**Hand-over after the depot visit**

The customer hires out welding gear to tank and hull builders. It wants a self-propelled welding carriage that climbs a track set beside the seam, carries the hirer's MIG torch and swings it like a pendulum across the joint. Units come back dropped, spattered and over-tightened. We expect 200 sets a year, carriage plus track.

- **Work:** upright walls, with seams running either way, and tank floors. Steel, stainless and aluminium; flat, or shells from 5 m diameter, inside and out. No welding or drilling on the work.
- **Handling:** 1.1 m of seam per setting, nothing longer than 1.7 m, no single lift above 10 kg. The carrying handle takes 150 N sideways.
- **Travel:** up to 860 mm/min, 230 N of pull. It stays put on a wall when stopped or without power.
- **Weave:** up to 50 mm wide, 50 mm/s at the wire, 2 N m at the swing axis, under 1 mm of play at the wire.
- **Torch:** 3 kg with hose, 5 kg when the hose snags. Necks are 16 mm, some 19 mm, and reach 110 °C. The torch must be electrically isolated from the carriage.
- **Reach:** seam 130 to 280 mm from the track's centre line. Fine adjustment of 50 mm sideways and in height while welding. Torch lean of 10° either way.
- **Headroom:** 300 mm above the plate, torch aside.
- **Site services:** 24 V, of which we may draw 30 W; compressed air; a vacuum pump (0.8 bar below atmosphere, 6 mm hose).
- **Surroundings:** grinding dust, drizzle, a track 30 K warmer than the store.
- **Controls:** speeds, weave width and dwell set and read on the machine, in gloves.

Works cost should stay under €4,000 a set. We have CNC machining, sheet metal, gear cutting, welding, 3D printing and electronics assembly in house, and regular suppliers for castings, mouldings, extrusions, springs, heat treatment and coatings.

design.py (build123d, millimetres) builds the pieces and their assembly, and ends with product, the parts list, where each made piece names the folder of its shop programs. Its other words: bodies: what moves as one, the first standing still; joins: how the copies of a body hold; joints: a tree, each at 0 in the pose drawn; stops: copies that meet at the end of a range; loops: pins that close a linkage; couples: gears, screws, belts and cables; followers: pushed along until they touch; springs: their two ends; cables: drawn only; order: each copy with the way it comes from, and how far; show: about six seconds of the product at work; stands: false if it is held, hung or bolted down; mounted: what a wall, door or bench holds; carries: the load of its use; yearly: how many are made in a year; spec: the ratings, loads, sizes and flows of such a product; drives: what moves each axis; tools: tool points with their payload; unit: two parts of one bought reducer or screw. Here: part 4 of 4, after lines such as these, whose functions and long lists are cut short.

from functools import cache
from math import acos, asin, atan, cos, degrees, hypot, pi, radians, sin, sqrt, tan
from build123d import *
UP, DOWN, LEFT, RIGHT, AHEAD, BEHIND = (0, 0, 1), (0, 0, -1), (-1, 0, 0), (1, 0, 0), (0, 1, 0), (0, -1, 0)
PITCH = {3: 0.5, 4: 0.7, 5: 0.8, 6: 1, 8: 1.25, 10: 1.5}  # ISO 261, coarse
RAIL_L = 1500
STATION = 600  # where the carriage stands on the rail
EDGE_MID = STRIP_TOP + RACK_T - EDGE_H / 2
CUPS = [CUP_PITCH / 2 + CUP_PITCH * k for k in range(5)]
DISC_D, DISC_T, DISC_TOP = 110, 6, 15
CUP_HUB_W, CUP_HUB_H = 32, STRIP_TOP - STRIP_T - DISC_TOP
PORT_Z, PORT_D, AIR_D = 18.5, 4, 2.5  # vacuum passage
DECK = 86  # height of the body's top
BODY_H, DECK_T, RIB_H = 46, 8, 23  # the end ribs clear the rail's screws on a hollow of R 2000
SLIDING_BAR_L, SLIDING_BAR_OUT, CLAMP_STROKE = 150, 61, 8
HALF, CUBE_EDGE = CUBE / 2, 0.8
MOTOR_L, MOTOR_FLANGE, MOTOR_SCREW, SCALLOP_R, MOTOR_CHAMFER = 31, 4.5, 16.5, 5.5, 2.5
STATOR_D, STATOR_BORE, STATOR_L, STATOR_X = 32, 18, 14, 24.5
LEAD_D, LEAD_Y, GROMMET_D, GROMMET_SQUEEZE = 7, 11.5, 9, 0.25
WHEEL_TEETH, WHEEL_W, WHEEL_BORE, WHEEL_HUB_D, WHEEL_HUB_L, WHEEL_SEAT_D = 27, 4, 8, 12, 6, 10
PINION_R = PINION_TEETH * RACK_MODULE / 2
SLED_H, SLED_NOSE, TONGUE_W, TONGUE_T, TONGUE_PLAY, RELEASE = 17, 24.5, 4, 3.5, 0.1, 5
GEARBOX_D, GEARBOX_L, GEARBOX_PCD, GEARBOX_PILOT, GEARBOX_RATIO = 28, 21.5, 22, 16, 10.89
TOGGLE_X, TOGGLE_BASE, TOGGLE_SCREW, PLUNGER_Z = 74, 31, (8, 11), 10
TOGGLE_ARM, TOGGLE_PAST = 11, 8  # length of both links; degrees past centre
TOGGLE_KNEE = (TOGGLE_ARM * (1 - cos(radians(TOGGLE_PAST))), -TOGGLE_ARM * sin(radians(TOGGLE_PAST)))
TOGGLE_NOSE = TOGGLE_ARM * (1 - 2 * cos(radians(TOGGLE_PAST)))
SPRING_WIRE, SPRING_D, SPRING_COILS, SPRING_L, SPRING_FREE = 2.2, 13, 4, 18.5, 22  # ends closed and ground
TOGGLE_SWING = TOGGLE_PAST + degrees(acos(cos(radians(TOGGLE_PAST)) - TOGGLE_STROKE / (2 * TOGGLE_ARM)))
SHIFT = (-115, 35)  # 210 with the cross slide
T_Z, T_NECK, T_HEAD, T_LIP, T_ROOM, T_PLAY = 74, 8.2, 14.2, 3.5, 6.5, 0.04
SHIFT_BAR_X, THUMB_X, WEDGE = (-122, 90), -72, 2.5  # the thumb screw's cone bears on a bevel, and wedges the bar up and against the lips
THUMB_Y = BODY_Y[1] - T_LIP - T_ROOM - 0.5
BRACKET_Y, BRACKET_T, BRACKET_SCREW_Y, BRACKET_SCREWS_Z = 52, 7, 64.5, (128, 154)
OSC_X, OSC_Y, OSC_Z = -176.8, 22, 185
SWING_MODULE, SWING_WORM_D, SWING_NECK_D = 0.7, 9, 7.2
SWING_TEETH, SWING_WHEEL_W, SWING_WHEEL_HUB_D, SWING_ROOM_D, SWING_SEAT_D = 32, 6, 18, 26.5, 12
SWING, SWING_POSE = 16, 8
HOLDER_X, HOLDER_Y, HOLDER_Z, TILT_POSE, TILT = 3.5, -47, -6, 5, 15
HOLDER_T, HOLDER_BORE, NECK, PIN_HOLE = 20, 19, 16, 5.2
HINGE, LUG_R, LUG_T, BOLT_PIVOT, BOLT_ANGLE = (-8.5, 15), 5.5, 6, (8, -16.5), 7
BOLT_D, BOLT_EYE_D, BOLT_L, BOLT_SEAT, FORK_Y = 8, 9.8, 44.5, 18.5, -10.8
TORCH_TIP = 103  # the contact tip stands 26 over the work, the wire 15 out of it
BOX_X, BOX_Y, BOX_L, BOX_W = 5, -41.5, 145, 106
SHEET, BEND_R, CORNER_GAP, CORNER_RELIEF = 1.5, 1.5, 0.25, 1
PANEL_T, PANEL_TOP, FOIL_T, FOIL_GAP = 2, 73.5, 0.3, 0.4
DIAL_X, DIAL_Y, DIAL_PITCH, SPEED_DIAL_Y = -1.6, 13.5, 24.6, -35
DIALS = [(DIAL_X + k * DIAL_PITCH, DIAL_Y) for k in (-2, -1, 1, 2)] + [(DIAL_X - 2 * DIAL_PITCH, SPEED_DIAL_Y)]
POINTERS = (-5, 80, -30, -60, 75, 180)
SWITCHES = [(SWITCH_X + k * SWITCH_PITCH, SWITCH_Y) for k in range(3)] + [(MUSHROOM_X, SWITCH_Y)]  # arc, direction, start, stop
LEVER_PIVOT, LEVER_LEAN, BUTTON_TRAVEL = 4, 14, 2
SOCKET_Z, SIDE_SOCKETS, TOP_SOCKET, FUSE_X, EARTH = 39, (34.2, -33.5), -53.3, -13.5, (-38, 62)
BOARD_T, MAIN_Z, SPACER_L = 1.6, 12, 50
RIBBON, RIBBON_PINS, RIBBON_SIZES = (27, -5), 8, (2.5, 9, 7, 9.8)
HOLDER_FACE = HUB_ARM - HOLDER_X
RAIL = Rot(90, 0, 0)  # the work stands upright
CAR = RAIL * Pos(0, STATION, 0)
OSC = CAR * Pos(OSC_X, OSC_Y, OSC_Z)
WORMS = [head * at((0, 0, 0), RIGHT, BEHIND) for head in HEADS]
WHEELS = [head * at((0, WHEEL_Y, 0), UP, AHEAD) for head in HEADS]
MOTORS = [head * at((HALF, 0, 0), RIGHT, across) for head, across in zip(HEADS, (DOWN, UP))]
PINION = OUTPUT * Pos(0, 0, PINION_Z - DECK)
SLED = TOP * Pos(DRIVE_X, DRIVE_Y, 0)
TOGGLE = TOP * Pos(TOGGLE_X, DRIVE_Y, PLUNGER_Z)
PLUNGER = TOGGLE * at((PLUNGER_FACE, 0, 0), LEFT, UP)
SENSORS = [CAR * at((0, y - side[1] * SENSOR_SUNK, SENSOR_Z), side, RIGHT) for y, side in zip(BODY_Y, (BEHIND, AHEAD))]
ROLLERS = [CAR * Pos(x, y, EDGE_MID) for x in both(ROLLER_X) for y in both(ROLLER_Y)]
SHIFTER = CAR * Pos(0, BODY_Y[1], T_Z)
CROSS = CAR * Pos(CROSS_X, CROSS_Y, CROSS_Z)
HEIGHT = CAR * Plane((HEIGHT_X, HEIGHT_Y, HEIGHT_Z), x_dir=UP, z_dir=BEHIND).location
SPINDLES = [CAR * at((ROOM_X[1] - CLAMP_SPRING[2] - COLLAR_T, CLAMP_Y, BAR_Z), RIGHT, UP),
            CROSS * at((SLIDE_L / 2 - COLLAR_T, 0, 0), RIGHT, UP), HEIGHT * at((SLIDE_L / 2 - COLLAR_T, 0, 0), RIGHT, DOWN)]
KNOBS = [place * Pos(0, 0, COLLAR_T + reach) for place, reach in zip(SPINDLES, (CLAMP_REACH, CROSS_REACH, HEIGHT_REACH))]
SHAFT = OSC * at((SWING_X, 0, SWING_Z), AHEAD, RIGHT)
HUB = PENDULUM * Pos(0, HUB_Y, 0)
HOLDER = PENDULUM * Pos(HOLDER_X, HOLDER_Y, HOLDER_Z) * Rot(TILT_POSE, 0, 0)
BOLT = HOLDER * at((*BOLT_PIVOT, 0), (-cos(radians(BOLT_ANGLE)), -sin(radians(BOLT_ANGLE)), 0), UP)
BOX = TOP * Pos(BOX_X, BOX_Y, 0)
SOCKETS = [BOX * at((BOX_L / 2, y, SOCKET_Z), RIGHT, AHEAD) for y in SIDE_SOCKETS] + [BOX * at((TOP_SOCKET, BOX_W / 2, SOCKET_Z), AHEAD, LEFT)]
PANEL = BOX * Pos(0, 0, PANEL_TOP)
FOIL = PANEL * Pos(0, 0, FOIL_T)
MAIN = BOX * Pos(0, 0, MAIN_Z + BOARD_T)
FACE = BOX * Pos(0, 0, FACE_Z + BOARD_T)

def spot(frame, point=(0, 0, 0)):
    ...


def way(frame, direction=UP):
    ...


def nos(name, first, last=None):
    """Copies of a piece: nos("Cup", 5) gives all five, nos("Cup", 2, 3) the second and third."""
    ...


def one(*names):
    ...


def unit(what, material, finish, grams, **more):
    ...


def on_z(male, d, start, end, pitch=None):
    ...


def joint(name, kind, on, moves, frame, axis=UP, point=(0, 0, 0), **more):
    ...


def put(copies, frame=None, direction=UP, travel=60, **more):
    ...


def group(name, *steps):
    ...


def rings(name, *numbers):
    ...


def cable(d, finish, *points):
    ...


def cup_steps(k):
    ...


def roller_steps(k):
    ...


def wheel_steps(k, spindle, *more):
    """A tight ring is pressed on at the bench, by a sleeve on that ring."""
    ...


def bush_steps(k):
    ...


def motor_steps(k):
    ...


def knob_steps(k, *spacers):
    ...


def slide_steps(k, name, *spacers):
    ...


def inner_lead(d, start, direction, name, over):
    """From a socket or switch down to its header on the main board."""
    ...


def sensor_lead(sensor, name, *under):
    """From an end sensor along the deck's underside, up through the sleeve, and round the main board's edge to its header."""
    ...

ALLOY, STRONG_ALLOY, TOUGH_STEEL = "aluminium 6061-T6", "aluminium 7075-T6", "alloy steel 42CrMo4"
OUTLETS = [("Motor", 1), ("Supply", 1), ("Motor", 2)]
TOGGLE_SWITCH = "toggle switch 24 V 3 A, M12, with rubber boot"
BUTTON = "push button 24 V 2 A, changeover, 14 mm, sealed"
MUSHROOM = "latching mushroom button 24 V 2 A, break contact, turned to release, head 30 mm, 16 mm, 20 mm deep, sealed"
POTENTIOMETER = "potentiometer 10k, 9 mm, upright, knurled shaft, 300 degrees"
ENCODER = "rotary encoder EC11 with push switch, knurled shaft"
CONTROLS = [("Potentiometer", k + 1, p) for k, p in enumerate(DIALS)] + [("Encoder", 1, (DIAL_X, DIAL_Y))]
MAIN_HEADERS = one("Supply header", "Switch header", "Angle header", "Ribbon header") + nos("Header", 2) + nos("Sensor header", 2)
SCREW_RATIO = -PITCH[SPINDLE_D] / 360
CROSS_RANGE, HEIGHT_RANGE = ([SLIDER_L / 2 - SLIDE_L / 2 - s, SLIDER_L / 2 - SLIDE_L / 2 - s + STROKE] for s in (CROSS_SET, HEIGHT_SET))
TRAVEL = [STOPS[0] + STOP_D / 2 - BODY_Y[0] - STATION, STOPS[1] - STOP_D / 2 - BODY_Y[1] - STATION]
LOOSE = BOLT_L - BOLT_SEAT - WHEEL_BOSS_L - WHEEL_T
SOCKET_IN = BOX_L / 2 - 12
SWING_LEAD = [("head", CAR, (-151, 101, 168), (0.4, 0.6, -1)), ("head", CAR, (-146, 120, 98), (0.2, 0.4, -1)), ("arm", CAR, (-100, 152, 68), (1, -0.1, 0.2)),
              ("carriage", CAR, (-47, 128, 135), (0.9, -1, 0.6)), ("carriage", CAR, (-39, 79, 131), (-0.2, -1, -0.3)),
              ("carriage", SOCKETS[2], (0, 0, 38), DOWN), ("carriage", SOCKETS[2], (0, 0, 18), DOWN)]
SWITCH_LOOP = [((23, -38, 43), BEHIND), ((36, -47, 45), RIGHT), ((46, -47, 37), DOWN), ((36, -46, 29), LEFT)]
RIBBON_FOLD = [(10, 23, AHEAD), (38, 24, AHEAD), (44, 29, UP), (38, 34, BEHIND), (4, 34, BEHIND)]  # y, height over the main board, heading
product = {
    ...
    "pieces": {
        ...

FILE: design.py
        "Toggle switch": unit(TOGGLE_SWITCH, "brass C360", "nickel", 20, threads=[on_z(True, 12, -PANEL_T, 6, 1)]), "Switch lever": unit(TOGGLE_SWITCH, "rubber EPDM", "black rubber", 3),
        "Push button": unit(BUTTON, "PA6", "black plastic", 7, threads=[on_z(True, 14, 0, -10, 1)]),
        "Start cap": unit(BUTTON, "PC", "#1d8a6a plastic", 1), "Stop cap": unit(MUSHROOM, "PC", "#d8262c plastic", 5),
        "Stop button": unit(MUSHROOM, "PA6", "black plastic", 9, threads=[on_z(True, 16, 0, -10, 1)]),
        "Dial": unit("fluted knob 15, push fit on a 6 mm knurled shaft", "ABS", "black plastic", 2),
        "Potentiometer": unit(POTENTIOMETER, "PBT-GF30", "steel", 4), "Potentiometer shaft": unit(POTENTIOMETER, "PBT-GF30", "black plastic", 1),
        "Encoder": unit(ENCODER, "PBT-GF30", "steel", 4), "Encoder shaft": unit(ENCODER, ALLOY, "aluminium", 1),
        "Two-digit display": unit("red LED display, 2 digits, 2 V 10 mA", "PC", "#d0303c plastic", 2),
        "Pattern display": unit("red LED display, 1 digit, 2 V 10 mA", "PC", "#d0303c plastic", 1),
        "Speed display": unit("red LED display, 3 digits, 2 V 10 mA", "PC", "#d0303c plastic", 3),
        "Supply header": unit("keyed header JST XH, 4 poles, 3 A, with plug", "PA6", "white plastic", 1),
        "Header": unit("keyed header JST XH, 8 poles, 3 A, with plug", "PA6", "white plastic", 2),
        "Sensor header": unit("keyed header JST XH, 3 poles, 3 A, with plug", "PA6", "white plastic", 1),
        "Switch header": unit("keyed header JST PH, 8 poles, 2 A, with plug", "PA6", "white plastic", 1),
        "Angle header": unit("keyed header JST PH, 3 poles, 2 A, with plug", "PA6", "white plastic", 0.5),
        "Ribbon header": unit("keyed box header 2 x 8 with ribbon plug", "PBT-GF30", "black plastic", 4),
        "Pillar": unit("hexagon spacer M3 x 70, tapped both ends", "brass C360", "nickel", 14,
                       threads=[on_z(False, 3, 0, 10), on_z(False, 3, PANEL_TOP - PANEL_T - SHEET, PANEL_TOP - PANEL_T - SHEET - 9)]),
        "Board spacer": unit("hexagon spacer M3 x 50, male and female", "brass C360", "nickel", 11, threads=[on_z(True, 3, 0, -6), on_z(False, 3, SPACER_L, SPACER_L - 9)]),
    },
    "bodies": {
        "rail": one("Rail strip"),
        "carriage": one("Body", "Fixed bar", "Handle post", "Grip", "Dome nut", "Toggle base", "Control box", "Main board", "Display board", "Panel", "Supply header",
                        "Pattern display", "Speed display", "Encoder", "Supply socket", "Supply plug", "Supply boot", "Fuse holder", "Earth screw", "Earth nut",
                        "Switch header", "Angle header", "Panel foil", "Panel gasket", "Mesh pin", "Shift stop screw") + ["Grommet-3"]
        + [c for name, count in (("Bar bolt", 2), ("Roller axle", 2), ("Roller bearing ring", 4), ("Post screw", 2), ("Guide block", 2), ("Guide screw", 4), ("Toggle screw", 4),
                                 ("Box screw", 4), ("Box lock washer", 4), ("Clinch stud", 4), ("Pillar", 4), ("Standoff", 4), ("Header", 2), ("Ribbon header", 2), ("Board spacer", 4), ("Board screw", 4),
                                 ("Two-digit display", 4), ("Potentiometer", 5), ("Panel screw", 4), ("Panel washer", 4), ("Toggle switch", 2), ("Push button", 1), ("Stop button", 1),
                                 ("End sensor", 2), ("Sensor nut", 2), ("Sensor header", 2),
                                 ("Socket nut", 4), ("Switch nut", 2), ("Button nut", 1), ("Stop button nut", 1), ("Motor socket", 2), ("Motor plug", 2), ("Motor boot", 2)) for c in nos(name, count)],
        "clamp bar": one("Sliding bar") + nos("Roller axle", 3, 4) + nos("Roller bearing ring", 5, 8) + nos("Guide pin", 2) + nos("Pin washer", 2) + nos("Pin screw", 2),
        **{f"roller {k}": [f"Roller-{k}", *nos("Roller bearing", 2 * k - 1, 2 * k)] for k in (1, 2, 3, 4)},
        **{f"dial {n + 1}": [f"Dial-{n + 1}", f"{name} shaft-{k}"] for n, (name, k, _) in enumerate(CONTROLS)},
        "arc switch": ["Switch lever-1"], "direction switch": ["Switch lever-2"], "start": one("Start cap"), "stop": one("Stop cap"),
        "clamp knob": one("Clamp spindle", "Clamp spring", "Knob sleeve", "Star knob", "Knob pin"),
        "drive": one("Travel housing", "Grease plug", "Motor housing", "Grommet", "Stator", "Drive sled", "Gearbox case", "Mesh screw", "Wheel bearing", "Sled bearing")
        + nos("Motor screw", 4) + nos("Worm bearing", 2) + nos("Sled screw", 3) + nos("Gearbox screw", 3),
        "plunger": one("Toggle plunger", "Plunger screw", "Plunger spring"),
        "travel rotor": one("Worm shaft", "Rotor") + nos("Worm bearing ring", 2),
        "travel wheel": one("Wheel shaft", "Worm wheel", "Wheel pin", "Gearbox input", "Wheel bearing ring", "Sled bearing ring"),
        "pinion": one("Gearbox output", "Pinion", "Pinion pin"),
        "lever": one("Toggle lever", "Toggle grip"),
        "link": one("Toggle link"),
        "thumb screw": one("Thumb screw"),
        "shift": one("Shift bar", "Saddle", "Cross base", "Gib", "Cross end plate", "Spatter shield") + nos("Cross gib screw", 3)
        + [c for name in ("Saddle screw", "Base screw", "End plate screw", "Shield screw", "Shield foot screw") for c in nos(name, 2)],
        "cross knob": ["Cross screw-1", "Thrust washer-1", "Knob sleeve-2", "Star knob-2", "Knob pin-2"],
        "arm": one("Slider", "Arm", "Height base", "Height end plate") + ["Gib-2", "Spatter shield-2"] + nos("Arm screw", 4) + nos("Arm end screw", 4) + nos("Height gib screw", 3)
        + [c for name in ("End plate screw", "Shield screw", "Shield foot screw") for c in nos(name, 3, 4)],
        "height knob": ["Height screw-1", "Knob washer-1", "Star knob-3", "Knob pin-3"],
        "head": one("Pivot", "Insulating bush", "Head plate", "Head clamp screw", "Bracket", "Swing case", "Swing cover", "Swing housing", "Grease lid", "Shaft seal",
                    "Bush washer", "Bush screw", "Foot plug", "Angle sensor")
        + ["Slider-2", "Motor housing-2", "Grommet-2", "Stator-2"] + nos("Motor screw", 5, 8) + nos("Worm bearing", 3, 4) + nos("Wheel bearing", 2, 3)
        + nos("Swing bearing", 2) + nos("Bracket screw", 2) + nos("Tie screw", 3) + [c for name in ("Pivot screw", "Case screw", "Lid screw") for c in nos(name, 4)],
        "swing rotor": ["Worm shaft-2", "Rotor-2"] + nos("Worm bearing ring", 3, 4),
        "second worm": ["Second worm-1", "Worm wheel-2", "Wheel pin-2"] + nos("Wheel bearing ring", 2, 3),
        "pendulum": one("Swing shaft", "Swing wheel", "Swing wheel pin", "Swing hub", "Hub clamp screw", "Hub spring", "Hub nut", "Link plate", "Sensor magnet")
        + ["Insulating bush-2", "Bush washer-2", "Bush screw-2"] + nos("Swing bearing ring", 2) + nos("Link screw", 2),
        "holder": one("Holder", "Tilt screw", "Tilt lock screw", "Lock washer", "Torch sleeve") + ["Hinge screw-2"],
        "jaw": one("Jaw", "Hinge screw"),
        "swing bolt": one("Swing bolt", "Keeper washer", "Keeper screw"),
        "handwheel": one("Handwheel"),
        "torch": one("Torch neck", "Torch handle"),
    },
    # Axles, guide pins, hinge screws, the foot plug and all screws of the drives are set with threadlocker
    # The hoses are held by the toothed collets of their fittings, and the grease plug and lid lie in sealant
    "joins": [
        *[[f"Cup-{k}", f"Cup disc-{k}", "overmould"] for k in range(1, 6)],
        *[[f"Vacuum hose-{(k + 1) // 2}", f"Hose fitting-{k + 1}", "press"] for k in range(1, 9)],
        *[[f"Check valve-{k}", f"Cup hub-{k}", "glue"] for k in range(1, 6)],
        *[[f"Roller bearing-{k}", f"Roller-{(k + 1) // 2}", "press"] for k in range(1, 9)],
        *[[f"Worm bearing ring-{2 * k}", f"Worm shaft-{k}", "press"] for k in (1, 2)],
        ["Worm bearing-1", "Travel housing-1", "press"], ["Worm bearing-3", "Swing housing-1", "press"], ["Sled bearing ring-1", "Wheel shaft-1", "press"],
        *[[f"Wheel bearing ring-{k}", "Wheel shaft-1" if k == 1 else "Second worm-1", "press"] for k in (1, 2, 3)],
        ["Swing bearing ring-1", "Swing shaft-1", "press"], ["Swing bearing-2", "Swing cover-1", "press"],
        *[[f"{a}-{k}", f"{b}-{k}", how] for k in (1, 2) for a, b, how in (("Stator", "Motor housing", "glue"), ("Rotor", "Worm shaft", "glue"),
                                                                       ("Grommet", "Motor housing", "press"), ("Wheel pin", "Worm wheel", "press"))],
        *[[f"Knob pin-{k}", f"Star knob-{k}", "press"] for k in (1, 2, 3)],
        ["Swing wheel pin-1", "Swing wheel-1", "press"], ["Pinion pin-1", "Pinion-1", "press"],
        ["Grease plug-1", "Travel housing-1", "glue"], ["Shaft seal-1", "Swing case-1", "press"],
        ["Insulating bush-1", "Pivot-1", "press"], ["Insulating bush-2", "Swing shaft-1", "press"],
        ["Head plate-1", "Insulating bush-1", "clamp"], ["Swing hub-1", "Insulating bush-2", "clamp"],
        *[[copy, "Control box-1", "press"] for copy in nos("Clinch stud", 4) + nos("Standoff", 4)],
        ["Sensor magnet-1", "Swing shaft-1", "glue"], ["Angle sensor-1", "Swing cover-1", "glue"], ["Mesh pin-1", "Body-1", "press"], ["Grommet-3", "Body-1", "press"],
        ["Panel foil-1", "Panel-1", "glue"], ["Panel gasket-1", "Panel-1", "glue"],
        *[[copy, "Main board-1", "solder"] for copy in MAIN_HEADERS],
        *[[copy, "Display board-1", "solder"] for copy in nos("Two-digit display", 4) + nos("Potentiometer", 5) + one("Pattern display", "Speed display", "Encoder") + ["Ribbon header-2"]],
        *[[f"Dial-{n + 1}", f"{name} shaft-{k}", "press"] for n, (name, k, _) in enumerate(CONTROLS)],
    ],
    "joints": [
        joint("travel", "slide", "rail", "carriage", CAR, AHEAD, (0, 0, EDGE_MID), range=TRAVEL),
        joint("roller clamp", "slide", "carriage", "clamp bar", SPINDLES[0], range=[0, CLAMP_STROKE]),
        joint("clamp knob", "hinge", "carriage", "clamp knob", KNOBS[0], range=[CLAMP_STROKE / SCREW_RATIO, 0]),
        *[joint(f"roller {k + 1}", "hinge", "carriage" if k < 2 else "clamp bar", f"roller {k + 1}", place) for k, place in enumerate(ROLLERS)],
        *[joint(f"dial {n + 1}", "hinge", "carriage", f"dial {n + 1}", FACE, UP, (*p, 0), range=[-60 - a, 240 - a]) for n, (p, a) in enumerate(zip(DIALS, POINTERS))],
        joint("dial 6", "hinge", "carriage", "dial 6", FACE, UP, (DIAL_X, DIAL_Y, 0)),  # pushed in, it also selects the pattern
        *[joint(name, "hinge", "carriage", name, PANEL, RIGHT, (*p, LEVER_PIVOT), range=[0, 2 * LEVER_LEAN]) for name, p in zip(("arc switch", "direction switch"), SWITCHES)],
        *[joint(name, "slide", "carriage", name, FOIL, DOWN, (*p, 0), range=[0, BUTTON_TRAVEL]) for name, p in zip(("start", "stop"), SWITCHES[2:])],
        joint("release", "slide", "carriage", "drive", SLED, RIGHT, (0, 0, PLUNGER_Z), range=[0, RELEASE]),
        joint("plunger", "slide", "carriage", "plunger", PLUNGER, DOWN),
        joint("toggle", "hinge", "carriage", "lever", TOGGLE, AHEAD, (TOGGLE_ARM, 0, 0), range=[0, TOGGLE_SWING], holds_by=["Toggle link-1", "Toggle base-1"]),
        joint("toggle knee", "hinge", "lever", "link", TOGGLE, AHEAD, (TOGGLE_KNEE[0], 0, TOGGLE_KNEE[1])),
        joint("pinion", "hinge", "drive", "pinion", PINION),
        joint("travel wheel", "hinge", "drive", "travel wheel", WHEELS[0]),
        joint("travel rotor", "hinge", "drive", "travel rotor", WORMS[0]),
        joint("thumb screw", "screw", "carriage", "thumb screw", CAR, DOWN, (THUMB_X, THUMB_Y, DECK - BODY_H), pitch=PITCH[5], range=[0, 38 * 360], comes_out=True),
        joint("quick shift", "slide", "carriage", "shift", SHIFTER, RIGHT, (0, -T_LIP, 0), range=list(SHIFT), after={"thumb screw": 180}, holds_by=["Thumb screw-1", "Shift bar-1"]),
        joint("cross knob", "hinge", "shift", "cross knob", KNOBS[1], range=[v / SCREW_RATIO for v in reversed(CROSS_RANGE)]),
        joint("cross slide", "slide", "shift", "arm", CROSS, RIGHT, range=CROSS_RANGE),
        joint("height knob", "hinge", "arm", "height knob", KNOBS[2], range=[v / SCREW_RATIO for v in reversed(HEIGHT_RANGE)]),
        joint("height slide", "slide", "arm", "head", HEIGHT, RIGHT, range=HEIGHT_RANGE),
        joint("swing", "hinge", "head", "pendulum", SHAFT, range=[-SWING - SWING_POSE, SWING - SWING_POSE]),
        joint("second worm", "hinge", "head", "second worm", WHEELS[1]),
        joint("swing rotor", "hinge", "head", "swing rotor", WORMS[1]),
        # Both screws are slackened with a key before the torch is tilted
        joint("torch tilt", "hinge", "pendulum", "holder", HOLDER, RIGHT, (HOLDER_FACE, 0, 0), range=[-TILT - TILT_POSE, TILT - TILT_POSE], holds_by=["Tilt lock screw-1", "Link plate-1"]),
        joint("swing bolt", "hinge", "holder", "swing bolt", HOLDER, UP, (*BOLT_PIVOT, 0), range=[0, 152], after={"handwheel": 360 * LOOSE / PITCH[BOLT_D]}, holds_by=["Handwheel-1", "Jaw-1"]),
        joint("handwheel", "screw", "swing bolt", "handwheel", BOLT, UP, (0, 0, BOLT_SEAT), pitch=PITCH[BOLT_D], range=[0, 360 * LOOSE / PITCH[BOLT_D]]),
        joint("jaw", "hinge", "holder", "jaw", HOLDER, DOWN, (*HINGE, 0), range=[0, 120], after={"handwheel": 360 * LOOSE / PITCH[BOLT_D], "swing bolt": 90}, holds_by=["Handwheel-1", "Jaw-1"]),
        joint("torch depth", "slide", "holder", "torch", HOLDER, UP, range=[0, TORCH_TIP + HOLDER_T], after={"handwheel": 360}, comes_out=True, holds_by=["Torch sleeve-1", "Torch neck-1"]),
    ],
    "stops": [
        {"joint": "travel", "at": TRAVEL[0], "between": ["Body-1", "End stop-1"]}, {"joint": "travel", "at": TRAVEL[1], "between": ["Body-1", "End stop-2"]},
        {"joint": "toggle", "at": 0, "between": ["Toggle link-1", "Toggle base-1"]}, {"joint": "toggle", "at": TOGGLE_SWING, "between": ["Toggle plunger-1", "Toggle base-1"]},
        *[{"joint": "quick shift", "at": end, "between": ["Shift bar-1", "Shift stop screw-1"]} for end in SHIFT],
        {"joint": "release", "at": 0, "between": ["Mesh screw-1", "Mesh pin-1"]},
    ],
    "loops": [{"between": ["link", "plunger"], "at": spot(TOGGLE, (TOGGLE_NOSE, 0, 0)), "axis": way(TOGGLE, AHEAD)}],
    "springs": [{"copy": "Plunger spring-1", "from": ["plunger", spot(PLUNGER)], "to": ["drive", spot(PLUNGER, (0, 0, SPRING_L))]}],
    "followers": [{"joint": "release", "between": ["Drive sled-1", "Plunger screw-1"], "toward": -1}],
    "couples": [
        {"follows": "pinion", "drive": "travel", "ratio": degrees(1 / PINION_R), "between": ["Pinion-1", "Rack-1"]},
        {"follows": "travel wheel", "drive": "pinion", "ratio": GEARBOX_RATIO, "between": ["Gearbox input-1", "Gearbox output-1"], "unit": True},
        {"follows": "travel rotor", "drive": "travel wheel", "ratio": WHEEL_TEETH, "between": ["Worm shaft-1", "Worm wheel-1"]},
        {"follows": "second worm", "drive": "swing", "ratio": SWING_TEETH, "between": ["Second worm-1", "Swing wheel-1"]},
        {"follows": "swing rotor", "drive": "second worm", "ratio": WHEEL_TEETH, "between": ["Worm shaft-2", "Worm wheel-2"]},
        {"follows": "roller clamp", "drive": "clamp knob", "ratio": SCREW_RATIO, "between": ["Sliding bar-1", "Clamp spindle-1"]},
        {"follows": "cross slide", "drive": "cross knob", "ratio": SCREW_RATIO, "between": ["Slider-1", "Cross screw-1"]},
        {"follows": "height slide", "drive": "height knob", "ratio": SCREW_RATIO, "between": ["Slider-2", "Height screw-1"]},
        # The rollers only idle; the clamp knob presses them onto the edges through its disc springs.
        *[{"follows": f"roller {k}", "drive": "travel", "between": [f"Roller-{k}", "Left edge-1" if k < 3 else "Right edge-1"], "friction": True} for k in (1, 2, 3, 4)],
    ],
    # Swing: 21 mN m x 864 x 0.16 gives 2.9 N m at the current limit, of which the throated wheel bears 2 for good (260 MPa on its flanks).
    # Both first worms lock at 2.9 degrees, and a stopped motor is shorted by its driver, so there are no brakes.
    "drives": [
        {"joint": "travel", "by": ["Stator-1", "Rotor-1"], "rated": 230, "peak": 275, "speed": 860 / 60, "brake": False},
        {"joint": "swing", "by": ["Stator-2", "Rotor-2"], "rated": 2, "peak": 2.9, "speed": 30, "brake": False},
    ],
    "tools": [{"on": "Holder-1", "at": spot(HOLDER), "payload_kg": 3}],
    # Rails: 24 V 2.5 A from the mains unit outside, by the black lead, the lower socket, the fuse holder and J1; 5 V 0.5 A from U4 on the main board.
    # Travel motor (0.56 A, limited to 0.67 A) and its Hall sensors: decoder U2 with Q1 to Q6 and Q7 for braking, J2, upper right socket, grey lead.
    # Swing motor (limited to 0.56 A) and its Hall sensors: decoder U3 with Q8 to Q13 and Q14 for braking, J3, socket in the upper wall, grey lead.
    # Swing angle sensor (5 V): three more cores of that lead, which branch off behind the motor, and J7. It gives the weave its centre and its limits.
    # End sensors (24 V): J8 and J9, through the sleeve in the deck. At an end stop, or with a broken lead, the controller stops both drives and the arc.
    # Arc and direction toggles, start and stop: J4. Stop is a break contact in the enable line of both drivers and of the relay; it also brakes both motors.
    # Torch trigger: relay K1, J1, the second pair of the black lead. Displays, potentiometers and encoder: J5 and the ribbon. No brakes, no fan.
    # The controller keeps both motors together below 1.14 A, less what the 5 V converter, the relay and the end sensors take, and so the whole within 30 W.
    "cables": [
        cable(LEAD_D, "#66777a rubber", ("drive", MOTORS[0], (0, LEAD_Y, STATOR_X + STATOR_L + 1.5 - HALF), UP), ("drive", MOTORS[0], (0, LEAD_Y, MOTOR_L + 1), UP),
              ("carriage", CAR, (85, 84, 124), RIGHT), ("carriage", CAR, (117, 69, 124), (1, -1.1, 0)), ("carriage", CAR, (133, 30, 125), BEHIND),
              ("carriage", SOCKETS[0], (0, 0, 38), DOWN), ("carriage", SOCKETS[0], (0, 0, 18), DOWN)),
        cable(LEAD_D, "#66777a rubber", ("head", MOTORS[1], (0, LEAD_Y, STATOR_X + STATOR_L + 1.5 - HALF), UP), ("head", MOTORS[1], (0, LEAD_Y, MOTOR_L + 1), (0, 0.2, 1)),
              *SWING_LEAD),
        cable(2.5, "#66777a rubber", ("head", SHAFT, (0, 0, BRACKET_Y - OSC_Y + BRACKET_T + 1), UP),
              ("head", OSC, (2, MOTOR_L + HALF - 1, -32), (0.2, 0.2, 1)), ("head", OSC, (8, MOTOR_L + HALF + 3, -10), (0.2, 0.2, 1)),
              ("head", OSC, (15, MOTOR_L + HALF + 12, -1), (0.4, 1, -0.2)), *SWING_LEAD),
        cable(6.5, "black rubber", ("carriage", SOCKETS[1], (0, 0, 18), UP), ("carriage", SOCKETS[1], (0, 0, 52), UP),
              ("carriage", CAR, (181, -130, 110), (0.5, -1, -0.1)), ("carriage", CAR, (210, -260, 80), (0.1, -1, -0.1))),
        sensor_lead(SENSORS[0], "lower end", ((8, -42, 64), (0.7, 1, 0.2))),
        sensor_lead(SENSORS[1], "upper end", ((12, 67, 64), (1, -0.3, 0.2)), ((27, 45, 67), BEHIND), ((27, 0, 66), BEHIND)),
        inner_lead(2, (TOP_SOCKET + 2.5, BOX_W / 2 - 12, SOCKET_Z), BEHIND, "angle", [((-39, 30, 44), RIGHT)]),
        inner_lead(3.5, (SOCKET_IN, SIDE_SOCKETS[0], SOCKET_Z), LEFT, "travel", []),
        inner_lead(3.5, (TOP_SOCKET, BOX_W / 2 - 12, SOCKET_Z), BEHIND, "swing",  # one loop between the boards, on radii of 3 d and more
                   [((-54, 0, 34), BEHIND), ((-36, -18, 37), (1, 0, 0.2)), ((-18, 0, 43), (0, 1, 0.2)), ((-29, 20, 44), (-1, 0.8, -0.3))]),
        inner_lead(3, (SOCKET_IN, SIDE_SOCKETS[1], SOCKET_Z), LEFT, "supply", []),
        cable(1.8, "red plastic", ("carriage", BOX, (SOCKET_IN, SIDE_SOCKETS[1] + 2.5, SOCKET_Z), LEFT), ("carriage", BOX, (10, -18, SOCKET_Z), LEFT),
              ("carriage", BOX, (FUSE_X + 2, 24 - BOX_W / 2, SOCKET_Z), BEHIND)),
        inner_lead(1.8, (FUSE_X - 2, 24 - BOX_W / 2, SOCKET_Z), AHEAD, "supply", [((10, -12, 32), RIGHT)]),
        cable(1.8, "green plastic", ("carriage", BOX, (SOCKET_IN, SIDE_SOCKETS[1] - 2.5, SOCKET_Z), LEFT), ("carriage", BOX, (52, -40, 48), UP),
              ("carriage", BOX, (BOX_L / 2 - 8, *EARTH), RIGHT)),
        *[inner_lead(2, (x, y, PANEL_TOP - (PANEL_T + 16 if k < 2 else 20)), DOWN, "switches", SWITCH_LOOP) for k, (x, y) in enumerate(SWITCHES)],
        cable(1, "grey plastic", ("carriage", MAIN, (*RIBBON, 9.8), UP), *[("carriage", MAIN, (RIBBON[0], y, z), heading) for y, z, heading in RIBBON_FOLD],
              ("carriage", FACE, (*RIBBON, -BOARD_T - 9.8), UP)),
    ],
    "order": [
        *[step for k in range(1, 6) for step in cup_steps(k)],
        put("Rail strip-1", CAR, UP, 20), put(nos("Cup screw", 10), CAR, UP, 20), put("Left edge-1", CAR, LEFT, 25), put("Right edge-1", CAR, RIGHT, 25),
        put(["Rack-1", "Keeper strip-1"], CAR, UP, 20), put(nos("Anchor screw", 2), CAR, UP, 25), put(nos("Rail screw", 28), CAR, UP, 25),
        group("chassis", put("Body-1"),
              put("Mesh pin-1", CAR, UP, 15), *[step for k, side in ((1, AHEAD), (2, BEHIND)) for step in (put(f"End sensor-{k}", CAR, side, 20), put(f"Sensor nut-{k}", CAR, side, 30))],
              group("spindle", put("Clamp spindle-1"), put("Clamp spring-1", CAR, RIGHT, 70)),
              {"put": ["@spindle"], "path": [way(CAR, (-62, 0, 0)), way(CAR, (0, 0, -50))]}, *knob_steps(1, "Knob sleeve-1"),
              group("sliding bar", put("Sliding bar-1"), *roller_steps(3), *roller_steps(4)),
              {"put": ["@sliding bar"], "path": [way(CAR, (-25, 0, 0)), way(CAR, (0, 0, -50))]},
              put(nos("Guide pin", 2), CAR, RIGHT, 45), put(nos("Pin washer", 2), CAR, RIGHT, 10), put(nos("Pin screw", 2), CAR, RIGHT, 15),
              group("fixed bar", put("Fixed bar-1"), *roller_steps(1), *roller_steps(2)), put("@fixed bar", CAR, DOWN, 50), put(nos("Bar bolt", 2), CAR, LEFT, 30),
              put("Shift bar-1", CAR, LEFT, 175), put("Shift stop screw-1", CAR, UP, 15), put("Thumb screw-1", CAR, DOWN, 35)),
        put("@chassis", CAR, AHEAD, RAIL_L - STATION + 100), put(nos("End stop", 2), CAR, UP, 10), put(nos("Stop screw", 2), CAR, UP, 30), put(nos("Stop nut", 2), CAR, DOWN, 15),
        group("toggle clamp", put(one("Toggle base", "Toggle lever", "Toggle grip", "Toggle link", "Toggle plunger")),
              put("Plunger spring-1", CAR, LEFT, 25), put("Plunger screw-1", CAR, LEFT, 40)),
        put("@toggle clamp", CAR, UP, 30), put(nos("Toggle screw", 4), CAR, UP, 65),
        group("travel drive", put("Travel housing-1"), put(rings("Worm bearing", 1), CAR, RIGHT, 45),
              wheel_steps(1, "Wheel shaft-1", put(rings("Sled bearing", 1), CAR, DOWN, 30)), put("@wheel 1", CAR, DOWN, 40),
              group("sled", put("Drive sled-1"), put("Mesh screw-1", CAR, RIGHT, 15)), put("@sled", CAR, DOWN, 35), put(nos("Sled screw", 3), CAR, DOWN, 30),
              *motor_steps(1), put("Grease plug-1", CAR, UP, 10),
              put(one("Gearbox case", "Gearbox input", "Gearbox output"), CAR, DOWN, 15), put(nos("Gearbox screw", 3), CAR, DOWN, 40),
              put("Pinion-1", CAR, DOWN, 20), put("Pinion pin-1", PINION, RIGHT, 18)),
        # The drive is lowered with the toggle open, and the mesh screw is then set with it shut
        put("@travel drive", CAR, UP, 90), put(nos("Guide block", 2), CAR, UP, 70), put(nos("Guide screw", 4), CAR, UP, 70),
        group("cross slide", *slide_steps(1, "Cross", "Thrust washer-1", "Knob sleeve-2"), put("Saddle-1", CAR, DOWN, 15), put(nos("Base screw", 2), CAR, DOWN, 35)),
        put("@cross slide", CAR, AHEAD, 40), put(nos("Saddle screw", 2), CAR, AHEAD, 25),
        group("arm", *slide_steps(2, "Height", "Knob washer-1"), put("Pivot-1", CAR, LEFT, 15), put(nos("Pivot screw", 4), CAR, LEFT, 35),
              put("Arm-1", CAR, RIGHT, 20), put(nos("Arm end screw", 4), CAR, RIGHT, 25)),
        put("@arm", CAR, AHEAD, 50), put(nos("Arm screw", 4), CAR, AHEAD, 20),

        group("oscillator", put("Swing case-1"),
              group("swing shaft", put("Swing shaft-1"), put("Sensor magnet-1", CAR, AHEAD, 10), put("Swing wheel-1", CAR, BEHIND, 50), put("Swing wheel pin-1", CAR, RIGHT, 25),
                    put(rings("Swing bearing", 1), CAR, BEHIND, 30)),
              put("@swing shaft", CAR, AHEAD, 75), put("Shaft seal-1", CAR, BEHIND, 25),
              group("cover", put("Swing cover-1"), put(rings("Swing bearing", 2), CAR, BEHIND, 15), put("Angle sensor-1", CAR, AHEAD, 10)), put("@cover", CAR, AHEAD, 15),
              put("Bracket-1", CAR, AHEAD, 15), put(nos("Case screw", 4), CAR, AHEAD, 40),
              wheel_steps(2, "Second worm-1"), put("@wheel 2", CAR, UP, 55, lead=pi * SWING_MODULE, at=spot(WHEELS[1])),
              put(rings("Wheel bearing", 3), CAR, DOWN, 20),  # pressed on by its inner ring, with the worm's upper end still free to be backed
              group("cube", put("Swing housing-1"), put(rings("Worm bearing", 3), CAR, AHEAD, 45)),
              put("@cube", CAR, UP, 40), put(nos("Tie screw", 3), CAR, DOWN, 70), put("Foot plug-1", CAR, DOWN, 15), *motor_steps(2),
              put("Grease lid-1", CAR, RIGHT, 10), put(nos("Lid screw", 4), CAR, RIGHT, 12),
              group("head plate", put("Head plate-1"), put("Insulating bush-1", CAR, LEFT, 20), put("Head clamp screw-1", CAR, AHEAD, 35)),
              put("@head plate", CAR, RIGHT, 15), put(nos("Bracket screw", 2), CAR, RIGHT, 25)),
        put("@oscillator", CAR, LEFT, 30), *bush_steps(1),
        group("hub", put("Swing hub-1"), put("Insulating bush-2", CAR, BEHIND, 20), put("Hub clamp screw-1", HUB, UP, 35), put("Hub spring-1", HUB, DOWN, 15), put("Hub nut-1", HUB, DOWN, 15)),
        put("@hub", CAR, BEHIND, 25), *bush_steps(2),
        group("torch holder", put("Holder-1"), put("Torch sleeve-1", HOLDER, LEFT, 25), put("Swing bolt-1", BOLT, UP, 15), put("Hinge screw-2", HOLDER, UP, 25),
              put("Jaw-1", HOLDER, LEFT, 25), put("Hinge screw-1", HOLDER, UP, 25), put("Handwheel-1", BOLT, UP, 35),
              put("Keeper washer-1", BOLT, UP, 10), put("Keeper screw-1", BOLT, UP, 12),
              put("Link plate-1", HOLDER, RIGHT, 10), put("Tilt screw-1", HOLDER, RIGHT, 20), put("Lock washer-1", HOLDER, RIGHT, 10), put("Tilt lock screw-1", HOLDER, RIGHT, 20)),
        put("@torch holder", CAR, BEHIND, 30), put(nos("Link screw", 2), HUB, RIGHT, 20),
        group("box", put("Control box-1"), put(nos("Clinch stud", 4) + nos("Standoff", 4), CAR, DOWN, 15),),
        put("@box", CAR, UP, 80), put(nos("Box lock washer", 4), CAR, UP, 85), put(nos("Box screw", 4), CAR, UP, 85), put("Grommet-3", CAR, UP, 85),
        group("main board", put("Main board-1"), put(MAIN_HEADERS, CAR, UP, 15)),
        put("@main board", CAR, UP, 80), put("Earth screw-1", CAR, RIGHT, 12), put("Earth nut-1", CAR, LEFT, 10),
        *[step for k, (socket, (use, n)) in enumerate(zip(SOCKETS, OUTLETS)) for step in (put(f"{use} socket-{n}", socket, UP, 15), put(f"Socket nut-{k + 1}", socket, DOWN, 15))],
        put("Fuse holder-1", CAR, BEHIND, 30), put("Socket nut-4", CAR, AHEAD, 28), put(nos("Board spacer", 4) + nos("Pillar", 4), CAR, UP, 80),
        group("display board", put("Display board-1"), put(nos("Two-digit display", 4) + one("Pattern display", "Speed display"), CAR, UP, 25),
              *[put([f"{name}-{k}", f"{name} shaft-{k}"], CAR, UP, 25) for name, k, _ in CONTROLS], put("Ribbon header-2", CAR, DOWN, 15)),
        put("@display board", CAR, UP, 30), put(nos("Board screw", 4), CAR, UP, 25),
        group("panel", put("Panel-1"), put("Panel foil-1", CAR, UP, 10), put("Panel gasket-1", CAR, DOWN, 10),
              *[put([f"Toggle switch-{k}", f"Switch lever-{k}"], CAR, DOWN, 30) for k in (1, 2)],
              put(["Push button-1", "Start cap-1"], CAR, UP, 30), put(["Stop button-1", "Stop cap-1"], CAR, UP, 30),
              put(nos("Switch nut", 2), CAR, UP, 30), put(one("Button nut", "Stop button nut"), CAR, DOWN, 25)),
        put("@panel", CAR, UP, 30), put(nos("Panel washer", 4), CAR, UP, 10), put(nos("Panel screw", 4), CAR, UP, 15), put(nos("Dial", 6), CAR, UP, 15),
        *[put([f"{use} plug-{n}", f"{use} boot-{n}"], socket, UP, 10) for socket, (use, n) in zip(SOCKETS, OUTLETS)],
        put("Handle post-1", CAR, UP, 40), put(nos("Post screw", 2), CAR, LEFT, 22), put("Grip-1", CAR, RIGHT, 25), put("Dome nut-1", CAR, LEFT, 15),
        put(one("Torch neck", "Torch handle"), HOLDER, UP, TORCH_TIP + 30),
    ],
    "show": [
        {"move": {"cross knob": 4320, "height knob": 3240, "swing": -SWING_POSE}, "seconds": 1.2},
        *[{"move": {"travel": 14 * k, "swing": -SWING_POSE + (-1) ** k * SWING}, "seconds": 1.1, "steady": True} for k in (1, 2, 3, 4, 5)],
    ],
    "carries": [{"on": ["Holder-1"], "newtons": 50}],
    "stands": False,
    "mounted": nos("Cup", 5),  # by vacuum, on the work; the rail is drawn straight, and bends to R 2000
    # Carriage 7.5 kg and rail 8.5 kg, without the torch.
    "spec": {"grams": 16000, "volts": 24, "watts": 30,
             "loads": [{"joint": "travel", "newtons": 230}, {"joint": "swing", "newton_metres": 2}, {"on": "Grip-1", "newtons": 150, "way": way(CAR, RIGHT)}],
             "flows": [{"of": "air", "bar": -0.8, "bore": AIR_D, "in": spot(RAIL, (0, CUPS[-1], DISC_TOP - DISC_T + 1)),
                        "out": spot(RAIL, (0, CUPS[0] - CUP_HUB_W / 2 + 6, DISC_TOP + PORT_Z))}]},  # from the top cup to the port of the pump's fitting
}
